Hand-over after the visit: wearable hydraulic robot hand, construction kit

The customer sells science kits and wants an oversized hand that a child builds, fills and wears. It has three fingers and a thumb and teaches how liquid carries force. The wearer supplies all the power; there are no batteries.

**Who makes it.** The customer moulds small plastic parts and has its own toolroom. It accepts no more than two moving cores in any cavity. It packs parts loose and has no assembly staff, so the buyer builds the kit at home with a small cross-head screwdriver and no glue pot.

**Volume and price.** 100,000 kits a year, at about €9 each, packed, ex works.

**The wearer.** Ten years and up. Hands are 68 to 80 mm broad and up to 30 mm thick, with fingers up to 19 mm. It must go on the right or left hand using only what is in the box, and adjust to the hand without tools.

**What it must do**
- Lift 60 g on one fingertip, with no more than 15 N from the wearer's finger or 35 N from the thumb.
- Hold a 600 g bottle in the full grip. This may take a firmer squeeze.
- Grip things 35 to 55 mm across. The reach of the fingers must be adjustable, and must stay put when the hand squeezes.
- Open again by itself when the wearer lets go.
- Survive an excited clench: 30 N from each finger and 70 N from the thumb.

**Limits**
- No longer than 470 mm with the fingers stretched out, at any setting, for the shop display.
- No more than 500 g, because it hangs on a child's hand.
- Indoor use. EN 71 toy safety applies, and a leak must do no harm to skin or carpet.

---

**1. Turn the wearer's pull into pressures**

Two load cases follow from the brief. Light work is set at 2 bar. The clench of 30 N on a finger or 70 N on the thumb gives about 5 bar. The liquid is tap water: a leak then harms nothing, which oil can't promise.

**2. Keep the finger cylinders over the hand**

Each finger pulls a ring on a hanging lever. The lever's short arm moves forward, so a master cylinder pushed directly by it would lie on top of the fingers' adjusting knob. A cylinder behind the frame, 96 mm from pivot to rod pin, would stretch the hand from 408 to 504 mm, over the 470 allowed.

So a 90 mm link takes the pull back to a rocker, and the rocker pushes the rod forward. Three masters lie side by side, 21 mm apart, on a bridge over the knuckles. The ring arm is 64.5 mm, both link arms 21 mm and the rocker's rod arm 42 mm. A 36° pull gives 26 mm of master stroke.

The wearer has four fingers and the hand three. With a double ring on the outer lever, two fingers would pull 60 N in a clench, which gives (60 × 64.5 / 40.7 − 5.4) / 78.5 = 1.14 N/mm², or 11 bar. The outer lever therefore carries a second index ring, turned over, and the little finger stays idle. One finger's 30 N gives (30 × 64.5 / 40.7 − 5.4) / 78.5 = 0.54 N/mm², or about 5 bar.

**3. Choose the bores by force and bulk**

The finger masters have a bore of 10 mm and the slaves 13.5 mm. That multiplies force by 1.8 and turns 26 mm of stroke into 14 mm. A 10 mm slave would need its hook 28 mm above the knuckle, not 15.3 mm, for the same moment, and the finger would grow 13 mm taller.

- Slave thrust at 2 bar: 0.2 × 143 mm² = 29 N.
- Worst point, full curl: (28.6 − 5.5 N of spring) × 14.8 mm = 342 N mm at the knuckle.
- The middle joint turns up to 1.8 times as fast as the knuckle, so a tip load acts on 122 + 1.8 × 64 = 237 mm. The tip gives 1.4 N against 0.6 N of payload.
- Ring force: (15.7 + 5.4) × 40.7 / 64.5 = 13 N.

The thumb's master has the slave's 13.5 mm bore. With a 10 mm bore the wearer's thumb would have to travel 36 mm, not 20 mm. The price is 29 N on its ring.

**4. Curl two joints with one cylinder**

The slave lies above the finger's carrier and pushes a pin over the knuckle. A link from the carrier's nose crosses to the middle segment and bends it as the knuckle turns. The fingertip is set by hand in 12° clicks. A spring inside each slave gives 3 N at rest, against an estimated 0.6 N of drag at each of the circuit's two seals, and opens the digit.

**5. Set the reach with a worm**

All three fingers ride on the middle carrier, which tilts through 40°. A click could hold it, but the child would then have to overcome the full grip moment to move it. A knob, a 23:9 gear pair and a worm on 12 teeth of a 40-tooth wheel set it without steps. The worm's lead angle is 7.4°, so plastic friction locks it.

The firmest grip is estimated at 4.2 N m. Over the 25 mm pitch radius that is 168 N, and one tooth sees 168 / (7.6 × 1.25 × 0.45) = 39 MPa. The working teeth are therefore 7.6 mm wide on a 3.8 mm web. The knob turns 1.7 times, so a loose ring under it carries the stop past one turn.

The outer fingers also roll through 20° and spread through 15°, on moulded clicks that yield to a knock.

**6. Let one thumb face the fingers and change sides**

A base hinged only parallel to the thumb's knuckle would never face the fingers, nor serve the other hand. The thumb therefore swivels about the length of the hand, 160° in 16° clicks, and spreads 60° in 10° clicks. Its symmetric catch fits three sockets: right hand, middle claw, left hand.

**7. Fit the frame to the hand**

The palm bar slides on toothed strips in 2.4 mm steps and is latched at both sides. Lips in a groove under each rail stop the thumb's push from spreading it off the strips. Side rails on small worms close the width between pads from 82 to 66 mm. There are 35 mm between palm rest and wrist pad, and the rings are 21 mm inside.

**8. Let the price choose the joints**

€9 leaves no room for turned pins, bearings or hose clamps. Pivots are moulded pins in moulded eyes or C hooks. Many hooks pass a flatted pin at one angle only, outside the working travel, so they need no force to fit.

- ABS for frame, levers, digits and gears: stiff, and easily coloured.
- Clear PP for the barrels: the child sees the water, and the lips over the pivot pins can stretch. Hoop stress at 5 bar is 0.5 × 6.75 / 1.25 = 2.7 MPa.
- TPE for the cup seals. Their thin lip stands 0.15 mm over the bore radius, and pressure pushes it outward.

**9. Route the water**

The tube is soft PVC, 4 mm outside and 2.8 mm inside, pushed on 3.8 mm barbs. At 5 bar the water pushes it off with 0.5 × 11.3 = 6 N. Whether the barbs hold that is to be tested. Three tubes of 130 mm pass the knob with slack for the tilting carrier. One of 320 mm loops to the thumb so that palm bar and thumb can move.

**Making**

- At this volume every plastic piece is injection moulded. Walls are about 1.6 mm, with 1° of draft on most deep ones.
- Digits split along a seam, so their inner pins and rooms draw straight.
- Stub pins and rail lips are formed through windows. No cavity needs more than two moving cores.
- Springs are coiled with closed ends, then nickel-plated. Pads are die-cut self-adhesive foam.
- Bought: 36 tapping screws of 2.2 mm, tube cut to length, silicone oil. A small cross-head screwdriver is packed too, at some cost to the €9: without it the hand couldn't change sides with only what is in the box. It isn't in the model yet.

**Assembly and service**

1. Build the eight cylinders over their rods and oil the caps.
2. Close the finger and thumb halves round links and slaves; stick on the pads.
3. Join the outer fingers to the middle carrier. Build the palm bar with the thumb's master.
4. Hook levers, rings, rockers and links on the frame.
5. Drop in the fingers, then worm, deck cover, gears and knob.
6. Screw on the bridge and clip in the masters.
7. Slide on the palm bar, latch it, and push the thumb into its socket.
8. Fit the tubes, fill and bleed. How a child gets the air out, with no port or bleed screw in the model, has to be worked out.

To service the seal of a finger's master, pull off the tube and unclip the cylinder. For a slave, open its digit first; the thumb's master is held by two screws.

**Check against the brief**

- 60 g on a fingertip: met, 1.4 N against 0.6 N; the thumb's tip gives (28.6 − 6.6) × 12.7 / 112 = 2.5 N.
- Wearer's force: met, 13 N of 15 on a finger ring and 29 N of 35 on the thumb's.
- 600 g grip: to be tested. With an assumed friction of 0.5 each finger must press with 2 N, which takes (2 × 237 / 14.8 + 5.5) / 143 = 0.26 N/mm², or 2.6 bar. The thumb faces all three and will need a firmer push than in light work: 6 × 112 / 12.7 + 6.6 = 60 N.
- 35 to 55 mm objects: to be tested; estimated range 30 to 65 mm.
- Reach stays put: to be tested. The worm locks the carrier, but the fingertips, the outer fingers' roll and spread and the thumb rely on clicks in the firmest grip.
- Opens by itself: to be tested with wet seals.
- Clench: to be tested. Each lever takes one finger, so its circuit sees about 5 bar, not the 11 bar of a double ring. The sector tooth at 39 MPa is close to what ABS bears, and is the weakest spot. Before release the sector needs a stronger plastic, such as acetal.
- Length: met, 408 mm, or 429 mm with the palm bar right back, where the long side rail stands out behind the frame.
- Mass: estimated at 450 g with tubes and water; to be weighed.
- Hand sizes: met, and set without tools: 66 to 82 mm between the pads for hands of 68 to 80, 35 mm of height for 30 and rings of 21 mm for fingers of 19. Broad adult hands don't fit.
- Either hand: to be tested. For the left the thumb's master is turned round with the screwdriver from the box, and the side rails change places; the two outer rings are alike and stay. The master's nipple then faces the wrist, so the reach of its tube is to be tested with the palm bar right back.
- Build with a screwdriver, no glue: met, with 36 cross-head screws, self-adhesive pads, clips and press fits. Clipping on a barrel takes an estimated 45 N a pin, which is firm for a child. That stays open: if children can't do it, the barrels' lips must be shallower.
- Two moving cores: met. The most is two, as for a barrel's bore and nipple or a collar's windows.
- 100,000 a year: not shown. Moulding and repeated pieces, such as four equal slaves, serve it, but the number of cavities has to be worked out. The customer must say whether it can mould the 234 mm frame.
- EN 71: to be tested. Water serves the demand on leaks.
- €9: not costed; the screwdriver counts toward it. Moulded pivots, clampless tubes and shared cylinders serve it.

design.py (build123d, millimetres) builds the pieces and their assembly, and ends with product, the parts list, where each made piece names the folder of its shop programs. Part 1 of 4:

FILE: design.py
"""Hydraulic cyborg hand: a wearable construction kit with three fingers and a thumb, worked by four closed water circuits.

x runs toward the wrist, y away from the thumb, z out of the back of the hand. Digits and cylinders are drawn flat:
X along the digit, Y toward its back, Z along its pins. Every plastic piece is an injection moulding.
"""
import functools
import math

from build123d import *


# Mouldings, pins and screws
WALL = 1.6
DRAFT = 1.0  # on every wall that is deeper than SHALLOW
SHALLOW = 3.0
PLAY = 0.25  # a moulded pin in its eye
GAP = 0.3  # between faces that pass each other
CRUSH, SNUG = 0.2, 0.02  # a pressed peg is this much larger than its socket's ribs, and than its wall
CLICK = 0.6  # depth of a click's notch; its flanks stand at 55 degrees
PIN, SMALL_PIN = 4.0, 3.0
BARB = 0.3  # each lip of a C hook
KEY_FLATS, SHAFT_FLATS = 3.0, 3.3  # a keyed pin or shaft passes its hook's lips at one angle only
SNAP_FLATS = 3.6  # a pin that is pressed in opens its hook by 0.2 only
SNAP_LIP = 0.15  # each lip of a hook that is pressed over a round pin, where one prong gives way for both
HOOK, LINK_HOOK = 8.6, 11  # outside; the long link pulls twice as hard as a rod
SCREW, PILOT, CLEAR, HEAD_ROOM, SCREW_BOSS = 2.2, 1.7, 2.5, 4.7, 5.0  # ST2.2 tapping screws
SHORT_SCREW, LONG_SCREW, JOINT_SCREW, WASHER = 6.5, 9.5, 13, 8.4
HEAD_SEAT = 4.8  # from a digit's seam to its screw's head
FOAM, PAD_SINK, PAD_CORNER = 2.0, 0.1, 3  # self-adhesive foam, pressed on

# Frame
LIFT = 37.4
SHAFT_Z, FRONT_SHAFT, REAR_SHAFT = 59, 44, 134
RAIL_IN, RAIL_OUT, RAIL_LOW, RAIL_TOP, RAIL_WALL, WRIST_END = 42, 49, 53.4, 66, 2.5, 174
GROOVE_MOUTH, GROOVE_MOUTH_TOP = ((-2.6, 0.9), (0.5, 1.6)), 55.8  # where the brackets' lips enter the groove under each rail
STRIP, STRIP_ROOT, STRIP_TIP = 3.0, 52.2, 53.8  # the toothed strip that the palm bar rides on
STRIP_PITCH, STRIP_FIRST, STRIP_GAPS = 2.4, 80, 39
STRIP_GAP = [(-0.35, STRIP_TIP), (-0.8, STRIP_ROOT), (0.05, STRIP_ROOT), (0.9, STRIP_TIP)]  # hooked, so that the palm's thrust holds the latch in
LANE = 21  # from one finger's drive to the next
LANES = (-LANE, 0, LANE)
LUG = 6.4
POST_TOP = 86
FLOOR_LOW, FLOOR_TOP = 37, 42  # the thumb sockets and the front bar
SOCKET_Y, SOCKET_HALF, SOCKET_BAR = 32, 6.5, 3.2
SOCKET_IN, SOCKET_OUT = SOCKET_Y - SOCKET_HALF, SOCKET_Y + SOCKET_HALF
SOCKET_END, SOCKET_REAR, SOCKET_MID, SOCKET_FRONT = -6.5, -9.5, -24.4, -35.3
FRONT_BAR, TOE_SEAT = (-60, -50), (2.8, 5.5, 40.4)  # the notch ahead of each socket: its depth, half width and floor
TICK_FIRST, TICK_PITCH, TICKS = 96, 13, 5  # the palm bar's positions
DECK_TOP, DECK_RADIUS, WELL = 75, 21, 4.9
PLUG_AT, PLUG_SEAT = (166, 41.8), 68.5
BRACE_AT, BRACE_Z = (-1.5, 44), 73.4
KEEPER_X, KEEPER_PEGS, KEEPER_FACE = 31.5, (10.2, 14.4), 52.5
BRIDGE_SCREW, CORNER = (48.5, 38), (-49, 40)
# x, inner wall, ridge, outer skirt; top, foot of the inner wall, shoulder, foot of the skirt
CHEEK = [(40, 32, 43, 48, 80, 56, 68, 54), (29, 35.5, 46.5, 52.5, 76.5, 58, 63, 51), (18, 41, 50, 57.5, 74, 60, 58, 47), (7, 46, 52.5, 60.3, 72.5, 60, 56, 44),
         (-4, 47.5, 53.5, 61, 70.5, 58, 54, 42), (-15, 47.8, 53.5, 60.4, 66, 54, 51, 40), (-26, 47.3, 52.5, 58.6, 58, 46, 47, 38), (-37, 46, 51, 55.2, 47.5, 38.5, 42, 37.5),
         (-48, 44, 48.5, 52, 43, 37.5, 39.7, 37.5)]

# Ring levers, links and rockers: a parallelogram
LEVER = 6.0  # thickness
CRANK, CRANK_LEAN = 21, 12
RING_ARM, RING_LEAN = 64.5, 32
ROCKER, ROCKER_LEAN, ROCKER_HUB, HUB_RISE, ROCKER_EYE = 42, 20, 14, 3, (7.2, 26)
PULL = 36  # degrees from open to closed
LINK_RELEASE, ROD_RELEASE = 35, 70  # angles at which the keyed pins leave their hooks
LEVER_RELEASE, ROCKER_RELEASE = 56, 65  # and the hooks their shafts, well beyond the pull
LEVER_MOUTH, RING_MOUTH, RING_HANG, RING_SWING = 90 - LEVER_RELEASE, -98, 38.6, 64.5  # the ways in which two hooks open; an empty ring hangs on its stop
RING_BORE, RING_RIM, OPEN_RIM, OPEN_HEIGHT, RING_HOOK = 21, 2.6, 3.6, 10, 10  # heights and the width of the ring's hook

# Cylinders
MASTER_AT = (52, 97.5)
MASTER_BORE, LARGE_BORE, BARREL_WALL = 10.0, 13.5, 1.25
BOTTOM = 4.8  # from a barrel's pivot to its floor
MASTER_MOUTH, SLAVE_MOUTH = 48.5, 39
HEAD_HALF, HEAD_PRONG = 8.2, 3.2  # from a barrel's pivot to the back of the wall that springs over the pins
COLLAR_END, COLLAR_DEPTH, COLLAR_WALL, LUG_BACK, LUG_LENGTH = 2.0, 5.6, 1.4, 3.6, 2.2
ROD, MASTER_ROD, ROD_RIB, ROD_STEP = 4.2, 5, 2, 6
CAP_FACE, CAP_SKIRT, PISTON_FLOOR, PISTON_FLANGE = 2.5, 3.2, 1.4, 1.4
LIP, LIP_ROOT, LIP_SPREAD, CAP_PLAY = 0.6, 0.7, 0.15, 0.15  # the free sealing lip: its thickness, its root ahead of the piston, and how far it stands over the bore
PRONG, PRONG_SLOT, PRONG_NECK, PRONG_HALF = 1.55, 1.2, 1.65, 0.9  # a rod's split end is so many diameters long, and bends 1% as its barbs pass
SMALL_PISTON, LARGE_PISTON = (7.8, 6.7, 10.5), (10, 8.4, 3.4)  # flange, hub, length
SLAVE_CLOSED = 47.5  # pivot to hook
FORK_SEAT = 7.4  # from the master rod's pin to the spring
PASSAGE, NIPPLE, NIPPLE_END, TUBE = 1.5, 3.3, 13, 4.0
LONG_SPRING = dict(wire=0.5, outer=7.5, active_coils=15, free_length=56)  # 2.2 N at rest, 5.4 N at the full pull
SHORT_SPRING = dict(wire=0.55, outer=8.6, active_coils=10, free_length=47)  # 3.1 N at rest, against 0.6 N of drag at each oiled lip
SPRING_POCKET = 1.2  # the short spring's seat in its collar
THUMB_STROKE, THUMB_STEM, THUMB_GUIDE = 20, 10.2, 8  # the guide's length

# Knob, gears, worm and sector
KNOB_X, KNOB, KNOB_LOW, KNOB_TOP = 2.5, 40, 83.4, 94
GEAR_MODULE, GEAR_TEETH, PINION_TEETH, GEAR_LOW, GEAR_FACE = 1.0, 23, 9, 79, 4
GEAR_HUB, GEAR_FLAT, GEAR_TOP, KNOB_STUB, STUB_TOP, KNOB_STOP = 14, 6, 90, 7, 85.3, 11.5  # half the angle of the stop ring's lugs
WORM_MODULE, WORM_PITCH_D, SECTOR_TEETH, WORM_JOURNAL, WORM_FLAT, WORM_LOW = 1.25, 9.6, 40, 3.8, 1.3, 56.2
WORM_FLANK, SECTOR_WEB, SECTOR_FACE, WORKING_TEETH = 25, 3.8, 7.6, range(-2, 6)  # the teeth that meet the worm bear three fingers' firmest grip
TRUNNION_Z, TRUNNION, TRUNNION_END = 64, 4.4, 11.5
PITCH_DOWN, RAISE, LOWER = 12, 35, 5  # the carrier as drawn, and its travel up and down
DECK_SCREW, PRONG_SCREW, PRONG_SEAT = (18.5, 0), (-19.5, 12.4), 66.5  # one from above, two from below
PRONG_RIB_LOW, PRONG_WEB = 60, 4  # the ribs under the cover's prongs reach into the worm's well, and a web ties each to its screw

# Finger carriers, measured from their knuckles
TAIL = (66.5, 5)  # the middle carrier's trunnions
TAIL_BARS, TAIL_LOW, TAIL_TOP, BAR_LOW = [(59.4, 63.4), (71, 74)], -1.5, 11, 3.5  # the sector's jaws grip both bars
SLAVE_AT = (54, 15.3)
BED_LOW, BED_TOP, NOSE_HALF, KNUCKLE_PIN = -1.5, 0.5, 6.0, 4.4
NECK_RIB, NECK_TOP, NECK_RUN = (2.6, 4.8), 5.1, (5, 10, 28, 46)  # the faces and top of the ribs under a slave, and where they rise and fall
GIMBAL_AT, GIMBAL_FROM, GIMBAL_TO = (33, 21.5, -4.5), 21, 41
OUTRIGGER = (24, 20)  # from an outer knuckle back and in to its upright pivot
ROLL, SPREAD = 20, 15
SPREAD_STUB, SPREAD_EYE, SPREAD_BOSS, END_PLAY = 6.4, 10.8, 6, 0.15
SPREAD_CLICK, SPREAD_POST, SPREAD_LEAF = 9, 19, (12.8, 15, -9.6)  # the ridge's radius, its post's half angle, the leaf's root
ROLL_CLICK, ROLL_LEAF, ROLL_BLADE = 6.6, (5.7, 8.1, 8.5), 1.6  # the ridge's radius; the leaf's faces and half length; half the stop's width
HOUSING = (13.3, 25.2, 9, 20.5)
HOUSING_PEG, HOUSING_SCREW, END_PLATE = (21.6, 17.8), (21.4, 12), 3.0
RAIL_WEB, RAIL_PLAY = 3.6, 0.1
RAIL_T = (15.3, 17.2, 11.8, 15, 18.2)  # neck, face; foot, middle and top of the housing's T rail

# Fingers
HOOK_AT = (SLAVE_CLOSED - SLAVE_AT[0], SLAVE_AT[1])
NOSE_PIN, PIP, SHELL_SCREW = (22, -3), (57.3, -5.4), (44.8, -3.8)
MIDDLE_LENGTH, MIDDLE_CRANK, MIDDLE_REST, PIP_BOSS = 29.4, (12.7, -5.9), 20, 4.6
KNUCKLE_DISC, SHELL_HALF, NOSE_WIDTH = 18.4, 14.3, 6.7
TIP_HALF, TIP_CLICKS, TIP_STOPS, TIP_WHEEL = 8.8, range(-6, 55, 12), (76, 301), 5.3
TIP_PAWL, CLICK_EYE, CLICK_HALF = -35, (13.6, 2.7), 5.2
LINK = 3.0  # thickness
LINK_MOUTH = -50  # a finger link leaves its flatted pin only when swung 35 degrees past the full fist
BAND_RADIUS, BAND_WIDTH, PAD_HALF, CLIP_SEAT, JOINT_SEAT = 7, 4, 5.5, 10.15, 10.3
# along the digit, back, palm, half width, bevel
SHELL = [(-13, 20.7, -10, SHELL_HALF, 3.5), (-1.5, 20.7, -10, SHELL_HALF, 3.5), (5, 14.9, -9.3, SHELL_HALF, 4), (31, 12.2, -9, SHELL_HALF, 4), (37, 11.2, -8.7, 10.6, 3),
         (42, 8, -8.3, 7.6, 2.2), (50, 2.8, -8, 7.6, 2), (58, -0.8, -9.4, 7.6, 2)]
MIDDLE = [(-9, 7.7, -13, 11.3, 2), (13, 7.9, -13, 11.3, 2), (30, 5.2, -10, 8.4, 1.8)]
FINGERTIP = dict(nose=35, back=7.3, nail=40, arc=(9, 22, 33.5), heel=(3.5, -6), disc=9.6, screw=(25, 3.4), clip=(14, -2), band=(13.5, 1.5), pad=(9, 33.8))
# name, lane, side, roll, spread and the fingertip's bend as drawn
FINGERS = [("index", -LANE, -1, 20, 15, 42), ("middle", 0, 0, 0, 0, 54), ("outer", LANE, 1, 0, 7.5, 30)]

# Thumb, measured from its knuckle
THUMB_X, THUMB_REACH, THUMB_ROLL = -28.5, 34, 26  # the base's pivot lies this far from the swivel, and this many degrees under its level
SWIVEL_Z, SWIVEL_FROM, SWIVEL_STEP, SWIVEL_TO = 19.5, -64, -57, -46  # the swivel runs along x under the socket
SWIVEL_CLICKS, SWIVEL_STUB, SWIVEL_WHEEL, SWIVEL_KEY = range(10, 171, 16), (6.4, 10), 10.5, 12  # 90 faces the fingers, 154 is a left thumb
SWIVEL_LEAF, PLUG_HALF = (3, 10.5, 26.6), 4  # the leaf's thickness, root and tip; it holds 0.5 N m, and the grip has no moment about this axis
CATCH, CATCH_HALF, CATCH_SLIDE, TONGUE = 3.4, 10, 3, (-30, 2.6, 2, 1.3)  # the tongue's root, half width, thickness and barb
THUMB_HEADING, THUMB_REST, THUMB_TIP_REST = 243, 63, 10
PIVOT, THUMB_SLAVE, GUIDE_AT, GUIDE_EYE = (-43, 10.5), (-40, 30), (-51, 30.7), (-59.5, 30.5)
PIVOT_CLICKS, PIVOT_HUB, PIVOT_EYE, BASE_IN = range(-10, 51, 10), 15, 19, 8.5
PIVOT_CONE, PIVOT_GAP, PIVOT_LUG = 5.1, 0.2, 15  # the 45 degree cones' radius at the seam, where each hub stops short
PIVOT_WHEEL, PIVOT_PAWL, PAWL_EYE, PAWL_TAIL, PAWL_HALF = 14.5, -54, (-23.5, 10.1), (-19.4, 1), 7.5
BASE_SCREWS = [(-39.8, 12.1), (-46.2, 8.9)]
THUMB_LEVER, THUMB_NOSE_PIN, THUMB_IP, THUMB_CRANK, THUMB_SCREW = 23, (5.5, 0), (40.3, 8.5), (4, -12), (8, 12.4)
THUMB_SHELL = [(-24, 22.5, -11, 14, 3.5), (-14.5, 22.5, -11, 14, 3.5), (-8, 16.8, -11, 14, 3.5), (27.5, 16.5, -11, 14, 3.5), (31.5, 15.6, -11, NOSE_WIDTH, 2), (48, 15, -11, NOSE_WIDTH, 2)]
THUMB_TIP = dict(nose=48, back=4.6, nail=50.8, arc=(14, 42, 58), heel=(0, -13), disc=14.4, screw=(35, 0.8), clip=(21.5, -4.7), band=(21, -1.2), pad=(11, 47.5))

# Palm bar; w is measured outward from the middle of the hand
PALM_Z, PALM_DEPTH, PALM_END, PALM_BOSS = 8, 4, 54.3, (105, 41)  # leaves 36 for the hand under the frame
PALM_SCREWS = [(x, 10.6) for x in (99.5, 108.5)]  # two at each end, so that the palm can't turn on them
PALM = [(0, 96, 148, 10), (7, 96.3, 146, 9.8), (16, 97.3, 136, 9), (24, 98, 126.5, 7.8), (32, 97.3, 119.5, 6.6), (40, 95, 115.3, 5.8), (47, 92.3, 113.2, 5.5), (56, 92, 113, 5.5)]  # y, front, rear, height
BRACKET = (98, 131, 50, 68)
BRACKET_FACE, BLOCK_FACE, SLEEVE_END = 56.3, 62, 49.5
JAW, JAW_FACE, LIP_FACE, LIP_BACK = STRIP / 2 + PLAY, RAIL_OUT + 0.4, RAIL_OUT - RAIL_WALL - PLAY, RAIL_IN + RAIL_WALL + PLAY
LEDGE, LIP_INSET, SHUT_OFF = (50.2, 52.6), 0.5, 3  # the faces of the ledge under the rail; a lip is this much smaller than its window, whose pin tapers by so many degrees
LATCH_PIVOT, LATCH_CATCH, LATCH_GAPS, LATCH_OPEN = (111, 58.5), (128.7, 58.5), (17, 18, 19), 58
LATCH_LEAF = (130.3, 131.4, 64)  # its faces and its root
ADJUST_AT, ADJUST_PITCH_D, ADJUST_PEG, ADJUST_LENGTH, ADJUST_TRAVEL = (107, 29.5), 12.0, 5.4, 10.5, 8
RACK_HALF, RACK_BACK, REST_END = 3, 120, 59.3
RACK_LEAF = (57.8, 1.3, 0.55)  # the root, thickness and barb of the leaf that ends the rack's way in
LOCK_FLANGE, LOCK_NECK, LOCK_WINGS, LOCK_WALL, LOCK_PIP = 19, 6, (11, 4), 1.8, 17  # the side rails' twist lock
SIDE_FACE, SIDE_FRONT, SIDE_HEIGHT, SIDE_LONG, SIDE_SHORT, SIDE_PAD = 44, 94, 26, 58, 33, 3
COVER_IN, COVER_OUT, COVER_PEG = 67.4, 69.3, (121.5, 43)
TUBE_CLIP = (86.8, 7)
PALM_TRAVEL, SIDE_SET = (-20, 43), {-1: 2, 1: 0}  # how far each side rail is wound in, as drawn
THUMB_MASTER_AT = (122, 14.8, -12.5)  # its ears lie on the middle of the hand, so that it turns round for a left thumb
EAR_AT, EAR, SADDLE_AT, KEEL, KEEL_END = 11.5, 2.6, 8, 10.3, 24
WRIST_Z, WRIST_PAD = 62, (147.5, 156.5, 20, 56)  # the pad's face lies under the rockers and their lugs

# Tubes: points along each, with its way there
FINGER_TUBES = [[((19, -29, 98), (-1, -0.55, 0)), ((-3, -39, 98), (-1, -0.35, 0)), ((-27, -46, 97), (-1, -0.2, -0.1))],
                [((19, -6, 99), (-1, -0.35, 0.1)), ((-3, -10, 100), (-1, 0, 0)), ((-30, -6.5, 101), (-1, 0.25, 0))],
                [((22, 27.5, 98), (-1, 0.5, 0)), ((-5, 38.5, 98), (-1, 0.3, 0)), ((-28, 42.3, 99), (-1, 0.05, 0))]]
THUMB_TUBE = [((93, -1, -6), (-0.25, -1, 0.5)), ((TUBE_CLIP[0], -PALM_END - 1, TUBE_CLIP[1]), (0, -1, 0)), ((70, -95, 26), (-1, 0, 0.75)), ((52, -73, 41), (-0.5, 1, 0.35)),
              ((31, -50, 46), (-1, 0.15, 0))]  # the loop gives the slack for the palm bar and the thumb's swivel
THUMB_LOOP = [((*GUIDE_EYE, BASE_IN - WALL / 2), (-0.1, 0.5, -0.9)), ((-63.5, 42.5, 0), (-0.25, 1, -0.05)), ((-49, 58.5, -2.5), (1, -0.15, 0))]


def polar(radius, angle, origin=(0, 0)):
    return origin[0] + radius * math.cos(math.radians(angle)), origin[1] + radius * math.sin(math.radians(angle))


def turned_by(point, angle, origin=(0, 0)):
    return polar(math.hypot(*point), heading((0, 0), point) + angle, origin)


def heading(a, b):
    return math.degrees(math.atan2(b[1] - a[1], b[0] - a[0]))


def toward(a, b):
    return Pos(*a) * Rot(0, 0, heading(a, b))


def corner_angle(a, b, opposite):
    return math.degrees(math.acos((a * a + b * b - opposite * opposite) / (2 * a * b)))


# Sizes that follow from those above
ROD_PIN = polar(ROCKER, 90 - ROCKER_LEAN, (REAR_SHAFT, SHAFT_Z))
MASTER_OPEN = math.dist(MASTER_AT, ROD_PIN)
MASTER_STROKE = MASTER_OPEN - math.dist(MASTER_AT, polar(ROCKER, 90 - ROCKER_LEAN + PULL, (REAR_SHAFT, SHAFT_Z)))
AREA_RATIO = (MASTER_BORE / LARGE_BORE) ** 2
CRANK_PIN, RING_PIN = polar(CRANK, 90 - CRANK_LEAN), polar(RING_ARM, 270 - RING_LEAN)
PISTON_HOME = BOTTOM + CAP_FACE + LARGE_PISTON[2]  # a slave piston's back, at rest
THUMB_MOUTH = BOTTOM + CAP_FACE + CAP_SKIRT + THUMB_STROKE + 0.6
LONG_FITTED, SHORT_FITTED = MASTER_OPEN - FORK_SEAT - MASTER_MOUTH - COLLAR_END, SLAVE_MOUTH + SPRING_POCKET - PISTON_HOME
WORM_X = KNOB_X - GEAR_MODULE * (GEAR_TEETH + PINION_TEETH) / 2
TRUNNION_X = WORM_X - (WORM_PITCH_D + WORM_MODULE * SECTOR_TEETH) / 2
KNOB_RATIO = SECTOR_TEETH * PINION_TEETH / GEAR_TEETH
LOST_MOTION = (RAISE + LOWER) * KNOB_RATIO / 2  # of the knob against the stop ring, and of the ring against the deck cover
SECTOR_HEEL = 9  # the sector's lower edge, under the trunnions
FINGER_CRANK = turned_by(MIDDLE_CRANK, -MIDDLE_REST, PIP)
THUMB_HOOK = polar(THUMB_LEVER, heading((0, 0), THUMB_SLAVE) - corner_angle(math.hypot(*THUMB_SLAVE), THUMB_LEVER, SLAVE_CLOSED) + THUMB_REST)
THUMB_LINK = turned_by(THUMB_NOSE_PIN, THUMB_REST), turned_by(THUMB_CRANK, -THUMB_TIP_REST, THUMB_IP)
SWIVEL = Pos(THUMB_X, -SOCKET_Y, SWIVEL_Z) * Rot(THUMB_ROLL, 0, 0)
THUMB_PLANE = SWIVEL * Pos(0, -THUMB_REACH)
PAWL_TIP = polar(PIVOT_WHEEL + 1.6, PIVOT_PAWL, PIVOT)
PAWL = toward(PAWL_EYE, PAWL_TIP)
RACK_LINE = ADJUST_AT[0] + ADJUST_PITCH_D / 2
ADJUST_FROM = BRACKET_FACE + GAP
LOCK_X, LOCK_FACE, SIDE_LOW = (RACK_LINE - 1 + RACK_BACK) / 2, SLEEVE_END - LOCK_WALL, ADJUST_AT[1] - SIDE_HEIGHT / 2
SIDE, FRONT = Plane.XZ, Plane.YZ


# Sketches


def outline(*corners):
    """A flat face through corners (x, y) or (x, y, radius)."""
    if sum(a[0] * b[1] - a[1] * b[0] for a, b in zip(corners, corners[1:] + corners[:1])) < 0:
        corners = corners[::-1]
    points, bends = [Vector(*c[:2]) for c in corners], []
    for k, (point, corner) in enumerate(zip(points, corners)):
        if len(corner) == 2:
            bends.append((point, None, point))
            continue
        a, b = (points[k - 1] - point).normalized(), (points[(k + 1) % len(points)] - point).normalized()
        half = math.radians(a.get_angle(b)) / 2
        reach = corner[2] / math.tan(half)
        bends.append((point + a * reach, point + (a + b).normalized() * (corner[2] / math.sin(half) - corner[2]), point + b * reach))
    edges = []
    for (start, middle, end), following in zip(bends, bends[1:] + bends[:1]):
        if middle is not None:
            edges.append(Edge.make_three_point_arc(start, middle, end))
        if (following[0] - end).length > 1e-6:
            edges.append(Edge.make_line(end, following[0]))
    return Face(Wire(edges))


def rect(x0, x1, y0, y1, *radius):
    return outline((x0, y0, *radius), (x1, y0, *radius), (x1, y1, *radius), (x0, y1, *radius))


def disc(centre, d):
    return Face(Wire.make_circle(d / 2, Plane((*centre, 0))))


def bar(a, b, width):
    """A slot-shaped face from a to b."""
    return Pos(*a) * Rot(0, 0, heading(a, b)) * rect(-width / 2, math.dist(a, b) + width / 2, -width / 2, width / 2, width / 2)


def wedge(radius, start, end, origin=(0, 0)):
    a, m, b = (polar(radius, t, origin) for t in (start, (start + end) / 2, end))
    return Face(Wire([Edge.make_line(origin, a), Edge.make_three_point_arc(a, m, b), Edge.make_line(b, origin)]))


def arc_slot(radius, start, end, width):
    spot = lambda r, t: polar(radius + r * width / 2, t)
    arcs = [(spot(1, start), spot(1, (start + end) / 2), spot(1, end)), (spot(1, end), polar(width / 2, end + 90, spot(0, end)), spot(-1, end)),
            (spot(-1, end), spot(-1, (start + end) / 2), spot(-1, start)), (spot(-1, start), polar(width / 2, start - 90, spot(0, start)), spot(1, start))]
    return Face(Wire([Edge.make_three_point_arc(*arc) for arc in arcs]))


def symmetric(*corners):
    """The face whose upper half these corners give."""
    return outline(*corners, *((x, -y, *r) for x, y, *r in corners[::-1] if y))


def inset(face, by):
    return Face(face.outer_wire().offset_2d(-by, kind=Kind.INTERSECTION))


def hook_mouth(centre, way, pin=PIN, play=PLAY, reach=7, barb=BARB):
    """A C hook's eye, its lips and its lead-in, open toward way."""
    lip = pin / 2 - barb
    land = math.sqrt((pin + play) ** 2 / 4 - lip * lip) + 0.5
    gate = symmetric((0, lip), (land, lip), (land + 1.6, lip + 0.8), (reach, lip + 0.9))
    return (Pos(*centre) * Rot(0, 0, way) * (disc((0, 0), pin + play) + gate)).face()


def socket(centre, d):
    """A socket for a pressed peg: its wall only just touches, and the peg crushes four fine ribs."""
    rib = symmetric(((d - CRUSH) / 2, 0.05), (d / 2 + 0.15, 0.3))
    return Pos(*centre) * (disc((0, 0), d - SNUG) - [Rot(0, 0, 45 + 90 * k) * rib for k in range(4)]).face()


def truss(body, hubs, ribs, rim):
    """The bays that are left between a lever's rim, its hubs and its diagonal ribs."""
    bays = inset(body, rim) - hubs - [bar(a, b, rim) for a, b in zip(ribs, ribs[1:])]
    return [bay for bay in bays.faces() if bay.area > 0.5 * bay.outer_wire().length]


def tooth_edges(module, teeth, angle, backlash, flank):
    """One involute tooth that points to angle, from root to root."""
    pitch = module * teeth / 2
    base, root, tip = pitch * math.cos(math.radians(flank)), pitch - 1.25 * module, pitch + module
    involute = lambda r: math.tan(t := math.acos(min(base / r, 1))) - t
    half = lambda r: math.degrees((math.pi * module / 2 - backlash) / (2 * pitch) + involute(pitch) - involute(r))
    low, edges = max(base, root), []
    for side in (-1, 1):
        flank = [polar(r, angle + side * half(r)) for r in (low, (2 * low + tip) / 3 + 0.1 * module, tip)]
        edges.append(Edge.make_three_point_arc(*flank))
        if low > root:
            edges.append(Edge.make_line(polar(root, angle + side * half(low)), flank[0]))
    edges.append(Edge.make_line(polar(tip, angle - half(tip)), polar(tip, angle + half(tip))))
    return edges, polar(root, angle - half(low)), polar(root, angle + half(low))


def toothed(module, teeth, angles, backlash, *closing, flank=20):
    """A wheel with teeth at these angles, or a sector that is closed through further corners."""
    cut = [tooth_edges(module, teeth, angle, backlash, flank) for angle in angles]
    runs = [(a[2], b[1]) for a, b in zip(cut, cut[1:])] + list(zip((cut[-1][2], *closing), (*closing, cut[0][1])))
    face = Face(Wire([edge for tooth in cut for edge in tooth[0]] + [Edge.make_line(*run) for run in runs]))
    return face if face.normal_at().Z > 0 else -face


# Solids and features


def slab(face, low, high, plane=Plane.XY):
    return plane.location * Solid.extrude(Pos(0, 0, low) * face.face(), (0, 0, high - low))


def prism(face, start, end, plane=Plane.XY, draft=DRAFT):
    """An extrusion that narrows from start to end by the draft."""
    solid = slab(face, start, end)
    if abs(end - start) > SHALLOW + 1e-6:
        walls = [f for f in solid.faces() if abs(f.normal_at().Z) < 0.5]
        solid = solid.draft(walls, Plane((0, 0, start), z_dir=(0, 0, end - start)), draft)
    return plane.location * solid


def lens(face, low, parting, high, plane=Plane.XY, draft=DRAFT):
    """An extrusion that is drafted both ways from the mould's parting."""
    return prism(face, parting, low, plane, draft) + prism(face, parting, high, plane, draft)


def round_bar(a, b, d):
    return Solid.make_cylinder(d / 2, math.dist(a, b), Plane(a, z_dir=Vector(b) - Vector(a)))


def spun(*corners, axis=Axis.X):
    """Revolved about X from corners (x, radius), or about Z from corners (radius, z)."""
    return Solid.revolve(outline(*corners) if axis == Axis.X else SIDE.location * outline(*corners), 360, axis)


def flange_on_edge(start, end, d):
    """A disc about X that stands across the mould's parting, with draft on both faces."""
    return round_bar((start - 1, 0, 0), (end + 1, 0, 0), d) & lens(rect(start, end, -d, d), -d / 2 - 1, 0, d / 2 + 1, draft=0.6)


def boss(face, root, end, plane=Plane.XY, draft=DRAFT):
    add([prism(f, root, end, plane, draft) for f in (face if isinstance(face, list) else face.faces())])


def pocket(face, mouth, floor, plane=Plane.XY, draft=DRAFT):
    cut(*[prism(f, mouth, floor, plane, draft) for f in (face if isinstance(face, list) else face.faces())])


def hole(centre, d, start, end, plane=Plane.XY):
    cut(slab(disc(centre, d), start, end, plane))


def peg(at, d, root, end, plane=Plane.XY):
    """A peg with a lead-in."""
    lead = end - math.copysign(0.4, end - root)
    add(plane.location * Pos(*at) * spun((0, root), (d / 2, root), (d / 2, lead), (d / 2 - 0.3, end), (0, end), axis=Axis.Z))


def cut(*solids):
    add(list(solids), mode=Mode.SUBTRACT)


def keep(solid):
    add(solid, mode=Mode.INTERSECT)


def roof(plane, *corners):
    """All that lies under a profile drawn in the side or front view."""
    return slab(outline(*corners, (corners[-1][0], -60), (corners[0][0], -60)), -250, 250, plane)


def under(solid, roofs, drop=0):
    for top in roofs:
        solid = solid & Pos(0, 0, -drop) * top
    return solid


def half_hull(rows, wall=0.0):
    """One side of a digit's faceted skin, or with wall the room in it, which is open toward the palm."""
    sections = []
    for k, (x, back, palm, half, bevel) in enumerate(rows):
        near = [r for r in rows[max(k - 1, 0):k + 2] if r[0] != x]
        across = lambda i: wall * min(max(math.hypot(1, (r[i] - rows[k][i]) / (r[0] - x)) for r in near), 1.4)
        back, half, bevel, palm = back - across(1), half - across(3), bevel - 0.5 * wall, palm - 8 * wall
        lean = 0.03 * half
        face = outline((palm, 0), (back, 0), (back - lean, half - bevel, 0.4 * bevel), (back - lean - bevel, half, 0.4 * bevel), (palm + lean, half, 0.8))
        sections.append(FRONT.offset(x).location * face.outer_wire())
    return Solid.make_loft(sections, ruled=True)


def keyed_pin(at, half, flats, across=KEY_FLATS):
    """A pin along Y whose two flats face the angle flats in the side view."""
    section = disc((0, 0), PIN) & Rot(0, 0, flats) * rect(-across / 2, across / 2, -PIN, PIN)
    return slab(Pos(at, 0) * section.face(), -half, half, SIDE)


def arrowhead(x, rod):
    """The split barb on a rod's end, pointing to -X from the shoulder at x."""
    neck, barb = x - PISTON_FLOOR - 0.1, PRONG_NECK + 0.05 + BARB
    add(slab(symmetric((x + 1, PRONG_NECK), (neck, PRONG_NECK), (neck, barb), (neck - 0.4, barb), (neck - 1.4, PRONG_NECK - 0.2)), -PRONG_HALF, PRONG_HALF))
    cut(slab(bar((x + PRONG * rod, 0), (x - 6, 0), PRONG_SLOT), -3, 3))


def worm_groove(module, pitch_d, start, turns, backlash, left=False, flank=20):
    """Cuts a thread about Z; the groove passes +X at the height start."""
    lead, slope, pitch = math.pi * module, math.tan(math.radians(flank)), pitch_d / 2
    width = lambda r: lead / 4 + backlash / 2 + (r - pitch) * slope
    root, tip = pitch - 1.2 * module, pitch + 1.1 * module
    section = SIDE.location * outline((root, -width(root)), (tip, -width(tip)), (tip, width(tip)), (root, width(root)))
    turn = Solid.sweep(section, Wire([Edge.make_helix(lead, lead, pitch, lefthand=left)]), is_frenet=True)
    for k in range(turns):
        cut(Pos(0, 0, start + k * lead) * turn)


def screw_boss(at, wall, takes_head):
    """A digit half's share of the screw that closes it: the counterbore, or the pilot."""
    boss(disc(at, SCREW_BOSS + 0.3), wall, 0)
    if takes_head:
        boss(disc(at, HEAD_ROOM + 2.6), wall, 3.2)
        pocket(disc(at, HEAD_ROOM + 0.3), wall + 3, HEAD_SEAT)
        hole(at, CLEAR, -1, 6)
    else:
        pocket(disc(at, PILOT + 0.05), -0.1, LONG_SCREW - HEAD_SEAT + 0.8, draft=0.6)


def hook_boss(at):
    """The post of the pin that a slave's rod hooks on; it hangs from the shell's back."""
    return prism(bar(at, (at[0], at[1] + 8), SMALL_PIN + 2.8), SHELL_HALF, ROD / 2 + GAP)


def cross_pin(at, shoulder, has_pin):
    """A pin across two halves: one half has the pin, the other its socket."""
    if has_pin:
        boss(disc(at, SMALL_PIN), shoulder + 0.5, -shoulder - 2, draft=0.6)
    else:
        hole(at, SMALL_PIN, shoulder - 1, shoulder + 2.5)


def knuckle_disc(half):
    """The slotted disc on a shell's side, and the socket behind it."""
    boss(disc((0, 0), KNUCKLE_DISC), half - WALL - 0.7, half + 0.6)
    add(spun((0, half + 0.5), (KNUCKLE_DISC / 2 - 0.3, half + 0.5), (KNUCKLE_DISC / 2 - 1.2, half + 1.4), (0, half + 1.4), axis=Axis.Z))
    pocket(bar(polar(4.5, 142), polar(4.5, -38), 1.8), half + 2, half + 0.6)
    boss(disc((0, 0), KNUCKLE_PIN + 3.6), half - 1, NOSE_HALF + GAP)
    pocket(disc((0, 0), KNUCKLE_PIN + PLAY + 0.1), NOSE_HALF, half - WALL, draft=0.6)


# Frame and what is fixed to it


def cheek(wall=0.0):
    """The sculpted side of the frame, or with wall the room under it."""
    sections = []
    for x, inner, ridge, outer, top, foot_in, shoulder, foot_out in CHEEK:
        lean_in, lean_out = 0.03, 0.06
        if wall:
            top_in, shoulder_in = top - 1.25 * wall, shoulder - 0.7 * wall
            face = outline((inner + wall - lean_in * (foot_in - 30), 30), (inner + wall + lean_in * (top_in - foot_in), top_in, 0.5), (ridge - 0.6 * wall, top_in, 0.6),
                           (outer - wall - lean_out * (shoulder_in - foot_out), shoulder_in, 1), (outer - wall + lean_out * (foot_out - 30), 30))
        else:
            face = outline((inner, foot_in), (inner + lean_in * (top - foot_in), top, 1.5), (ridge, top, 3.5), (outer - lean_out * (shoulder - foot_out), shoulder, 4),
                           (outer, foot_out), (outer - 2.8, foot_out), (inner + 2.8, foot_in))
        sections.append(FRONT.offset(x).location * face.outer_wire())
    ends = rect(-40, 42, 0, 80) if wall else rect(-47, 39.5, 0, 80)
    return Solid.make_loft(sections) & prism(ends, 28, 90)


def deck_plan(radius, nose):
    """The round knob seat and the two prongs ahead of it."""
    return symmetric((nose, WELL), (nose, TRUNNION_END + GAP), (-34, TRUNNION_END + GAP), (-24, 13.6), (KNOB_X - 2, radius, 16), (KNOB_X + radius, radius - 2, 17), (KNOB_X + radius, 0)) \
        - rect(nose - 1, WORM_X + 6, -WELL, WELL)


ARM_LOW, ARM_NOTCH, DECK_LOW, LEG_FRONT = 64, (-5.2, 20, 36, 50.2), 62, TRUNNION_X - 4
ARM = Pos(5.5, 15, ARM_LOW) * Rot(0, 0, 80)
DECK_SLOPE = [(TRUNNION_X + 5, TRUNNION_Z + TRUNNION / 2 + 0.1), (-26, DECK_TOP), (30, DECK_TOP)]
DECK_UNDERSIDE = [(30, DECK_LOW), (-32, DECK_LOW), (-36, 59.4), (LEG_FRONT + 3.4, 59.4)]
LEG_FACE = [(-52, FLOOR_TOP), (LEG_FRONT - 0.6, FLOOR_TOP), (LEG_FRONT + 0.1, DECK_SLOPE[0][1])]
WELL_PLAN = (SOCKET_FRONT - 0.5, SOCKET_END + 0.4)  # the rear wall stands behind the middle socket's bar, so that the mould draws past it
WELL_RELIEF = (WORM_X - 3.9, SOCKET_REAR, WORM_LOW - 3.1)
STRUT_UNDERSIDE = [(43, FLOOR_LOW), (48.9, 58)]
WRIST_UNDERSIDE = [(-6, WRIST_Z), (22, WRIST_Z), (RAIL_IN - 1, SHAFT_Z), (RAIL_IN + 0.5, SHAFT_Z)]
WRIST_PLATE, WRIST_WALL = 146, 1.7


def frame_cheek(shoulder_room):
    """The cheek with the half-round arm from the knob seat, the post of the thumb socket and the brace's boss."""
    with BuildPart() as side:
        add(ARM * (spun((0, 0), (0, 7.5), (21, 7.5), (22, 9), (33, 9), (33, 0)) & slab(rect(-1, 40, -10, 10), 0, 10)))
        pocket(inset(deck_plan(DECK_RADIUS, -51), 1.0), 60, DECK_TOP)
        boss(bar(BRACE_AT, (BRACE_AT[0] + 1, 46.6), 6.6), ARM_LOW, BRACE_Z)
        strut = outline((SOCKET_OUT + 0.3, FLOOR_LOW), *STRUT_UNDERSIDE, (48.9, 62), (47, 62), (SOCKET_OUT + 0.3, FLOOR_TOP - 1))
        add(prism(rect(SOCKET_REAR - 0.3, SOCKET_REAR + 3.3, 30, 60), FLOOR_LOW, 66, draft=0.6) & slab(strut, -20, 0, FRONT))
        add(cheek(), clean=False)
        add([cheek(1.8), shoulder_room, ARM * (round_bar((0, 0, 0), (40, 0, 0), 11.6) & prism(rect(7.5, 33.5, -7, 7), -0.5, 8)), slab(socket(BRACE_AT, PIN), 60, BRACE_Z + 1),
             prism(rect(*ARM_NOTCH), 54, ARM_LOW), prism(disc(CORNER, 14.4), FLOOR_LOW - 0.5, FLOOR_TOP - 2)], clean=False, mode=Mode.SUBTRACT)
    return side.part


def knob_seat():
    """Its two prongs carry the trunnions and stand on the front bar; the walls of its well are the middle thumb socket."""
    half, throat = (TRUNNION + PLAY) / 2, SOCKET_HALF
    with BuildPart() as seat:
        legs = outline(*DECK_SLOPE, *DECK_UNDERSIDE, (LEG_FRONT + 1.4, FLOOR_LOW), (-52, FLOOR_LOW), *LEG_FACE)
        add(lens(deck_plan(DECK_RADIUS, -51), FLOOR_LOW - 1, SHAFT_Z, DECK_TOP + 1) & slab(legs, -30, 1, SIDE))
        room = symmetric((-14.8, 11.2), (-14.8, 14.4), (KNOB_X - 2, DECK_RADIUS - 1.9, 14), (KNOB_X + DECK_RADIUS - 1.9, DECK_RADIUS - 3.8, 15), (KNOB_X + DECK_RADIUS - 1.9, 0)) - rect(-30, WELL_PLAN[1] + 1.7, -10.2, 10.2)
        pocket(room, DECK_LOW - 0.1, DECK_TOP - 2)
        cut(ARM * slab(rect(0, 10, -7.7, 7.7), -2.1, 0))
        boss(rect(SOCKET_FRONT - 2, WELL_PLAN[1] + 1.6, throat - 0.5, 10.1), 63, FLOOR_LOW)
        pocket(rect(*WELL_PLAN, -3, throat + 1.4), DECK_TOP + 0.1, FLOOR_TOP, draft=0.6)
        pocket(rect(SOCKET_FRONT - 2, WELL_PLAN[1] + 2.4, -3, throat), FLOOR_LOW - 0.1, FLOOR_TOP + 0.1)
        boss(rect(SOCKET_REAR, SOCKET_END, -1, throat + 2), FLOOR_LOW, FLOOR_TOP)
        boss(rect(LEG_FRONT + 0.3, TRUNNION_X + 5, 9.7, TRUNNION_END + 0.1), DECK_SLOPE[0][1] - 0.5, DECK_SLOPE[0][1] + 2.5)
        cut(slab(outline((TRUNNION_X - half, TRUNNION_Z - half, half - 0.05), (TRUNNION_X + half, TRUNNION_Z - half, half - 0.05), (TRUNNION_X + half + 0.15, 72), (TRUNNION_X - half - 0.15, 72)), -13, 13, SIDE))
        # the worm's foot bearing
        pocket(rect(*WELL_RELIEF[:2], -1, throat + 1.6), FLOOR_LOW - 0.1, WELL_RELIEF[2])
        boss(rect(WORM_X - 3.4, WORM_X + 3.5, -1, 8.6), WORM_LOW - 3.1, WORM_LOW - 0.1)
        hole((WORM_X, 0), WORM_JOURNAL + PLAY, 50, 60)
        boss(bar(DECK_SCREW, (DECK_SCREW[0] + 1.6, 0), SCREW_BOSS + 0.3), DECK_TOP - 1, DECK_TOP - 8.5)
        hole(DECK_SCREW, PILOT, DECK_TOP + 1, DECK_TOP - 7)
        pocket(rect(PRONG_SCREW[0] - 2.9, PRONG_SCREW[0] + 2.9, 7, 18), DECK_TOP + 0.1, PRONG_SEAT)
        hole(PRONG_SCREW, CLEAR, DECK_LOW - 1, DECK_TOP)
    return seat.part

def frame_half():
    with BuildPart() as side:
        # rail, shoulder and wrist arch as solid forms, then cored from below
        rail_roof = [roof(FRONT, (0, RAIL_TOP), (RAIL_OUT - 2.2, RAIL_TOP), (RAIL_OUT + 1, RAIL_TOP - 3.2))]
        add(under(lens(rect(70, WRIST_END - 0.4, RAIL_IN, RAIL_OUT), RAIL_LOW, SHAFT_Z, RAIL_TOP + 1), rail_roof))
        shoulder = outline((33, 35), (37, 30.5), (60, 30.5), (66, 38), (82, 42.4), (82, 48.6), (66, 49.2), (50, 50.6), (33, 49.4))
        shoulder_roofs = [roof(SIDE, (30, 72), (37.5, POST_TOP, 3), (60, POST_TOP, 4), (84, 62)), roof(FRONT, (20, POST_TOP), (45.5, POST_TOP, 3), (52, 70))]
        shoulder_room = under(prism(inset(shoulder, 1.9), 45, POST_TOP), shoulder_roofs, 2.2)
        add(under(lens(shoulder, RAIL_LOW, SHAFT_Z, POST_TOP + 1), shoulder_roofs))
        arch = outline((156, -5), (WRIST_END, -5), (WRIST_END, RAIL_OUT - 1.5), (156, RAIL_OUT - 1.5))
        arch_roof = [roof(FRONT, (-6, 77), (22, 77), (RAIL_IN - 5, 70), (RAIL_OUT, 63.5))]
        wrist = roof(FRONT, *WRIST_UNDERSIDE)
        add(under(lens(arch, 55, SHAFT_Z, 78), arch_roof) - wrist)
        add((lens(rect(WRIST_PLATE, 157, -5, RAIL_IN + 0.4), 55, SHAFT_Z, 70) & Pos(0, 0, 2) * wrist) - wrist)
        boss(disc(PLUG_AT, 10), 62, PLUG_SEAT)
        pocket(rect(76, WRIST_END - 2.2, RAIL_IN + RAIL_WALL, RAIL_OUT - RAIL_WALL), RAIL_LOW - 0.5, RAIL_TOP - 4.4)
        pocket(Pos(WRIST_END, (RAIL_IN + RAIL_OUT) / 2) * symmetric(*GROOVE_MOUTH), RAIL_LOW - 0.5, GROOVE_MOUTH_TOP)
        cut(shoulder_room, under(prism(rect(157.7, WRIST_END - WRIST_WALL, -4, RAIL_IN - 2.5), 55, 78), arch_roof, 2))
        add(slab(rect(WRIST_END - 1, WRIST_END, -5, 5), WRIST_Z, WRIST_Z + 2))  # the gate's land
        # strap slot in the wrist arch
        pocket(rect(WRIST_END - 6.5, WRIST_END - 2.8, -3, 8, 1.2), 77.5, 74.5)
        cut(slab(outline((-3, 78), (-3, 70), (8, 70), (10.5, 78)), WRIST_END - 3.2, WRIST_END + 1, FRONT))
        # rear shaft on its lugs, and the strut to the rail
        lug = slab(disc((REAR_SHAFT, SHAFT_Z), 10) + outline((REAR_SHAFT, 56), (149, 57), (149, 63), (145, 63), (REAR_SHAFT, 61.5)), -50, 50, SIDE)
        add([lens(rect(REAR_SHAFT - 6, 148, y - LUG / 2, y + LUG / 2), 50, SHAFT_Z, 66) & lug for y in (0.5 * LANE, 1.5 * LANE)])
        boss(rect(WRIST_PLATE - 0.6, 148.6, LANE / 2 - 4, LANE / 2 + 4), 63, 56.5)
        add(Pos(0, 0, SHAFT_Z) * keyed_pin(REAR_SHAFT, 1.5 * LANE, ROCKER_RELEASE - ROCKER_LEAN, SHAFT_FLATS))
        add(slab(bar((REAR_SHAFT - 3, 1.5 * LANE + 1), (REAR_SHAFT - 14, RAIL_IN - 0.6), 3.4), SHAFT_Z - 2.5, SHAFT_Z + 2.5))
        pocket([rect(REAR_SHAFT - 2.6, REAR_SHAFT + 2.6, y - 1.5, y + 1.5) for y in (0.5 * LANE, 1.5 * LANE)], 53, 62)
        pocket([rect(REAR_SHAFT + 4.2, 145, y - 1.5, y + 1.5) for y in (0.5 * LANE, 1.5 * LANE)], 55, 60.2)
        # the wrist plate dips to the pad's seat
        x0, x1, half, seat = WRIST_PAD
        boss(rect(x0 - 0.8, x1 + 0.8, -5, half + 1.6), WRIST_Z + 0.5, seat)
        pocket(rect(x0 + 1.4, x1 - 1.4, -6, half - 0.4, 1.5), WRIST_Z + 2.5, seat + 2)
        # cross bar with the front shaft in its slots
        slots = [rect(FRONT_SHAFT - 5, FRONT_SHAFT + 8, y - LEVER / 2 - GAP, y + LEVER / 2 + GAP) for y in LANES[1:]]
        add(lens(rect(FRONT_SHAFT - 4, 63, -5, 31.5) - slots, 55, SHAFT_Z, 63))
        pocket([rect(FRONT_SHAFT - 2.3, 61.3, 5, LANE - 5), rect(FRONT_SHAFT - 2.3, 59, LANE + 5, 30), rect(FRONT_SHAFT + 9.7, 61.3, -3.4, 3.4), rect(FRONT_SHAFT + 9.7, 61.3, LANE - 3.4, LANE + 3.4)], 54.5, 61.2)
        add([Pos(0, y, SHAFT_Z) * keyed_pin(FRONT_SHAFT, 4, 0, SHAFT_FLATS) for y in LANES[1:]])
        # fixings
        boss(disc(BRIDGE_SCREW, SCREW_BOSS + 0.3), POST_TOP - 1, POST_TOP - 7.5)
        cut(slab(disc(BRIDGE_SCREW, PILOT), POST_TOP - 6, POST_TOP + 1), slab(disc(PLUG_AT, 9.2), PLUG_SEAT, PLUG_SEAT + 3))
        cut(slab(socket(PLUG_AT, PIN), PLUG_SEAT - 3, PLUG_SEAT + 1))
        add(slab(bar(*[(KEEPER_X + x, SHAFT_Z) for x in KEEPER_PEGS], 4.2), -KEEPER_FACE, -49.2, SIDE))
        for x in KEEPER_PEGS:
            peg((KEEPER_X + x, SHAFT_Z), SMALL_PIN, -50, -KEEPER_FACE - 2.5, SIDE)
        # the palm bar's ticks, and the toothed strip with its front stop
        pocket([bar(*[(TICK_FIRST + k * TICK_PITCH, y) for y in (RAIL_IN + 1.2, RAIL_OUT - 3.4)], 0.8) for k in range(TICKS)], RAIL_TOP + 0.1, RAIL_TOP - 0.3)
        gaps = [(STRIP_FIRST + k * STRIP_PITCH + dx, y) for k in range(STRIP_GAPS) for dx, y in STRIP_GAP]
        add(slab(outline((66.5, RAIL_OUT - 0.8), (72.2, STRIP_TIP - 0.3), (STRIP_FIRST - 2, STRIP_TIP - 0.3), (STRIP_FIRST - 2, RAIL_OUT - 0.8)), SHAFT_Z - 1, SHAFT_Z + 3))
        add(slab(outline((66, RAIL_OUT - 1), (72, STRIP_TIP), *gaps[:-2], (WRIST_END - 1, STRIP_ROOT), (WRIST_END - 1, RAIL_OUT - 1)), SHAFT_Z - STRIP / 2, SHAFT_Z + STRIP / 2))
    with BuildPart() as front:
        # side socket of the thumb, front bar and corner boss
        boss(outline((SOCKET_END, SOCKET_IN - SOCKET_BAR, 2), (SOCKET_END, SOCKET_OUT + SOCKET_BAR), (-44, SOCKET_OUT + SOCKET_BAR),
                     (-44, SOCKET_OUT), (SOCKET_REAR, SOCKET_OUT), (SOCKET_REAR, SOCKET_IN), (-36, SOCKET_IN), (-51, 18.5), (-51, 15), (SOCKET_FRONT, SOCKET_IN - SOCKET_BAR)), FLOOR_LOW, FLOOR_TOP)
        boss(rect(SOCKET_MID - 1.4, SOCKET_MID, SOCKET_IN - 1, SOCKET_OUT + 1), FLOOR_LOW, FLOOR_LOW + 3)
        boss(rect(*FRONT_BAR, -5, SOCKET_OUT + 1.5), FLOOR_LOW, FLOOR_TOP)
        boss(disc(CORNER, 18), FLOOR_LOW, FLOOR_TOP - 0.4)
        boss(disc(CORNER, 13), FLOOR_TOP - 1, FLOOR_TOP + 0.5)
        (x0, x1), (depth, half, seat) = FRONT_BAR, TOE_SEAT
        pocket(rect(x0 + depth + 1.2, x1 - 1.7, -4, SOCKET_Y) + rect(x0 + 1.7, x1 - 1.7, half + 1.5, SOCKET_Y - half - 1.5), FLOOR_LOW - 0.5, FLOOR_TOP - 1.8)
        pocket([rect(x0 - 1, x0 + depth, y - half, y + half) for y in (0, SOCKET_Y)], FLOOR_TOP + 1, seat)
        pocket(disc(CORNER, 14.4), FLOOR_LOW - 0.5, FLOOR_TOP - 2)
        add(knob_seat())
    trim = slab(rect(-100, 200, 0, 100), 0, 120)
    return frame_cheek(shoulder_room).fuse((side.part & trim) - cheek(1.8), front.part & trim)


def make_frame():
    half = frame_half()
    with BuildPart() as frame:
        add(half.fuse(half.mirror(Plane.XZ), glue=True), clean=False)
    return frame.part


def make_bridge():
    """Carries the three masters on stub pins."""
    (x, z), floor = MASTER_AT, POST_TOP + 2
    with BuildPart() as bridge:
        add(prism(symmetric((41.5, 29), (38, 31), (38, 44, 2), (59, 44, 2), (59, 31), (63, 29)), POST_TOP, floor + 2) & slab(rect(0, 70, -50, 50), 0, floor))
        boss(symmetric((42, 28.8), (43.5, 31.3), (58.4, 31.3), (58.6, 30.6), (62.5, 28.6)), POST_TOP + 0.2, floor + 1.6)
        cheek_y = HEAD_HALF + GAP
        for way in (1, -1):
            boss(rect(x - 5, x + 8, way * (cheek_y - 0.15), way * (LANE - cheek_y + 0.15)), floor - 0.5, z + 3.5)
            pocket(rect(x - 3.4, x + 6.4, way * (LANE / 2 - 0.65), way * (LANE / 2 + 0.65)), POST_TOP - 0.2, floor + 3)
            boss(rect(x - 5, x + 6.5, way * (LANE + cheek_y - 0.15), way * (LANE + cheek_y + 1.9)), floor - 0.5, z + 3)
            boss(rect(42.6, x - 4.8, way * (LANE / 2 - 1.7), way * (LANE / 2 + 1.7)), floor, floor + 3.5)
            hole((BRIDGE_SCREW[0], way * BRIDGE_SCREW[1]), CLEAR, POST_TOP - 1, floor + 1)
            for dx in (-6.5, 6.5):
                cut(slab(socket((BRIDGE_SCREW[0] + dx, way * BRIDGE_SCREW[1]), SMALL_PIN), POST_TOP - 1, floor + 1))
        for y in LANES:
            pocket(rect(x - 2.6, x + 2.6, y - cheek_y - 0.3, y + cheek_y + 0.3), POST_TOP - 0.1, z)
            add([round_bar((x, y + way * 4.2, z), (x, y + way * (cheek_y + 0.8), z), PIN) for way in (1, -1)])
    return bridge.part


@functools.cache
def make_bridge_cover():
    with BuildPart() as cover:
        plan = outline((-10.7, -6.3, 1), (10.7, -6.3, 1), (10.7, 4, 2), (8, 7, 2), (-8, 7, 2), (-10.7, 4, 2))
        roofs = [roof(FRONT, (-8, 12.5), (0.5, 12.5), (8, 7)), roof(SIDE, (-12, 8.5), (-8, 12.6), (8, 12.6), (12, 8.5))]
        add(under(prism(plan, 0, 13), roofs))
        cut(under(prism(rect(-9.1, 9.1, -4.7, 4.2), -0.5, 12), roofs, 1.9))
        for x in (-6.5, 6.5):
            add(under(prism(rect(0.75 * x, 1.5 * x, -1.6, 1.6), 12, 0), roofs, 1))
            peg((x, 0), SMALL_PIN, 1, -1.9)
        pocket(bar((0, 7), (0, 9), 3.4), 13, 5)
    return cover.part


@functools.cache
def make_wrist_plug():
    with BuildPart() as plug:
        add(spun((0, -2.8), (PIN / 2 - 0.4, -2.8), (PIN / 2, -2.4), (PIN / 2, 0), (4.3, 0), (4.2, 2.6, 0.7), (2.6, 2.6), (2.3, 1.4), (0, 1.4), axis=Axis.Z))
    return plug.part


@functools.cache
def make_tube_keeper():
    """The slotted disc on each cheek; the thumb's tube runs in behind its lower edge."""
    with BuildPart() as keeper:
        plan = (disc((0, 0), 19.5) + symmetric((3, 8.6), (17.5, 4.2, 3.4))).face()
        top = [roof(SIDE, (-11, 5.7), (5, 5.7), (18, 3.2))]
        add(under(prism(plan, 0, 8), top))
        cut(under(prism(inset(plan, 1.6), -0.1, 8), top, 2))
        boss(bar(*[(x, 0) for x in KEEPER_PEGS], SMALL_PIN + 2.6), 3.3, 0)
        for x in KEEPER_PEGS:
            cut(slab(socket((x, 0), SMALL_PIN), -1, 2.8))
        cut(slab(outline((-11, -1), (-1, -1), (-1, 0), (-11, 4.2)), -11, 11, SIDE))
        boss(disc((0, 0), 16), 4.6, 6.2)
        pocket(bar(polar(4, 135), polar(4, -45), 1.6), 6.3, 5.3)
    return keeper.part


def brace():
    with BuildPart() as piece:
        plan = outline((BRACE_AT[0] - 4.5, BRACE_AT[1] + 1), (-17, 35.5), (-25, 35.5), (-26, 24), (-30, 13), (-16, 16.3), (-14, 24), (BRACE_AT[0] + 2, BRACE_AT[1] - 4.5))
        add(slab(plan, 0, 2) + slab(disc(BRACE_AT, 12.6), 0, 2.8))
        add(slab(outline((-17.4, 35), (-24.6, 35), (-25.6, 24.3), (-14.4, 24.3), (-8, 32)), 1, 2.7))
        pocket(disc(BRACE_AT, 7.4), 3, 1.9)
        add(round_bar((-21, 35, 0), (-21, 46.6, 0), 6) & slab(rect(-30, 0, 0, 50), 0, 4))
        cut(slab(bar((-12.5, 33.5), (-9, 37), 1.8), -1, 4))
        hole((-19.5, 31), 1.6, -1, 4)
        peg(BRACE_AT, PIN, 0, -3)
    return piece.part


def make_outer_brace():
    return brace()


def make_index_brace():
    return mirror(brace(), Plane.XZ)


# Knob train


def make_deck_cover():
    """Carries the knob's stub and stop and the worm's head. A grip lifts the trunnions, so a deep rib runs under each prong."""
    x, y = PRONG_SCREW
    with BuildPart() as cover:
        low = DECK_SLOPE[0][1]
        plan = deck_plan(DECK_RADIUS - 0.8, TRUNNION_X - 3.5) + rect(WORM_X - 3.7, WORM_X + 7, -6, 6)
        add(prism(plan.face(), low - 0.5, DECK_TOP + 3) & roof(SIDE, (TRUNNION_X - 3.6, low + 2.6), (TRUNNION_X + 2.6, low + 3.6), (-31.5, DECK_TOP + 2), (30, DECK_TOP + 2)))
        cut(roof(SIDE, (TRUNNION_X - 3.6, low), *DECK_SLOPE))
        for way in (1, -1):
            pocket(rect(-50, TRUNNION_X + 5.4, way * 9.4, way * 14), 73, 65.5)
            rib = prism(rect(WELL_PLAN[0] + 0.5, WELL_PLAN[1] - 1.3, way * 5.5, way * 7.75), DECK_TOP + 1, PRONG_RIB_LOW, draft=0.6)
            add(rib & slab(outline((-37, PRONG_SEAT), (x - 6, PRONG_RIB_LOW), (WORM_X, PRONG_RIB_LOW), (-6, PRONG_SEAT), (-6, DECK_TOP + 1), (-30, DECK_TOP + 1), (-37, low + 3)), -9, 9, SIDE))
            boss(disc((x, way * y), SCREW_BOSS) + rect(x - PRONG_WEB / 2, x + PRONG_WEB / 2, way * 7, way * y), DECK_TOP + 2, PRONG_SEAT, draft=0.6)
            pocket(disc((x, way * y), PILOT + 0.05), PRONG_SEAT - 0.1, DECK_LOW + LONG_SCREW + 0.8, draft=0.6)
        pocket(disc((WORM_X, 0), WORM_PITCH_D + 2 * (WORM_MODULE + GAP) + 0.2), PRONG_RIB_LOW - 0.1, DECK_TOP - 2)
        boss(disc((WORM_X, 0), 7), DECK_TOP + 1, GEAR_LOW - 0.2)
        boss(disc((WORM_X, 0), 7), DECK_TOP + 1, DECK_TOP - 0.4)
        hole((WORM_X, 0), WORM_JOURNAL + PLAY, DECK_TOP - 1, GEAR_LOW)
        boss(disc((KNOB_X, 0), KNOB_STUB + 4), DECK_TOP + 1, GEAR_LOW - 0.1)
        boss(wedge(12, LOST_MOTION + KNOB_STOP, 360 - KNOB_STOP, (KNOB_X, 0)) - disc((KNOB_X, 0), 17.6), DECK_TOP + 1, GEAR_LOW - 0.3)
        boss(disc((KNOB_X, 0), KNOB_STUB), GEAR_LOW - 0.5, STUB_TOP, draft=0.6)
        pocket(disc((KNOB_X, 0), KNOB_STUB), DECK_TOP - 0.1, DECK_TOP + 2)
        pocket(disc((KNOB_X, 0), PILOT + 0.1), STUB_TOP + 0.1, DECK_TOP + 1, draft=0.6)
        hole(DECK_SCREW, CLEAR, DECK_TOP - 1, DECK_TOP + 3)
    return cover.part


def make_stop_ring():
    """The knob's gear takes it along after one turn, and it meets the cover's stop within the second; so the stops spare the teeth."""
    high, bore = GEAR_LOW - DECK_TOP - 2.2, disc((0, 0), KNOB_STUB + 4 + PLAY)
    with BuildPart() as ring:
        add(slab((disc((0, 0), 17) + wedge(11.8, -KNOB_STOP, KNOB_STOP)).face() - bore, 0, high))
        add(slab(wedge(8.4, -KNOB_STOP, KNOB_STOP) - disc((0, 0), KNOB_STUB + 4.5), high, high + 2.2))
    return ring.part


def worm_core():
    """The pin that hollows the lift worm from its foot."""
    return prism(disc((0, 0), 2.2), -32, 5, draft=0.6)


def make_lift_worm():
    """Upright and left-handed, so that the knob lowers the fingers clockwise; the sector's tooth is at z = 0 on +X."""
    lead, tip, root, journal = math.pi * WORM_MODULE, WORM_PITCH_D / 2 + WORM_MODULE, WORM_PITCH_D / 2 - 1.3 * WORM_MODULE, WORM_JOURNAL / 2
    low, neck, top = WORM_LOW - TRUNNION_Z, DECK_TOP - 0.6 - TRUNNION_Z, GEAR_LOW + GEAR_FACE - TRUNNION_Z
    with BuildPart() as worm:
        add(spun((0, low - 3), (journal - 0.4, low - 3), (journal, low - 2.6), (journal, low), (root, low), (root, -6.3), (tip, -5.3), (tip, 5.3), (root, 6.3), (root, neck), (journal, neck),
                 (journal, top - 0.4), (journal - 0.4, top), (0, top), axis=Axis.Z))
        worm_groove(WORM_MODULE, WORM_PITCH_D, -2 * lead, 4, 0.2, left=True, flank=WORM_FLANK)
        cut(slab(rect(-3, 3, WORM_FLAT, 3), GEAR_LOW - TRUNNION_Z, top + 1), worm_core())
    return worm.part


def make_pinion():
    """Slips on the worm's flat, and the knob's rim keeps it there."""
    with BuildPart() as pinion:
        add(slab(toothed(GEAR_MODULE, PINION_TEETH, [(k + 0.5) * 360 / PINION_TEETH for k in range(PINION_TEETH)], 0.15), 0, GEAR_FACE))
        cut(slab(disc((0, 0), WORM_JOURNAL + 0.15) - rect(-3, 3, WORM_FLAT + 0.05, 3), -1, GEAR_FACE + 1))
    return pinion.part
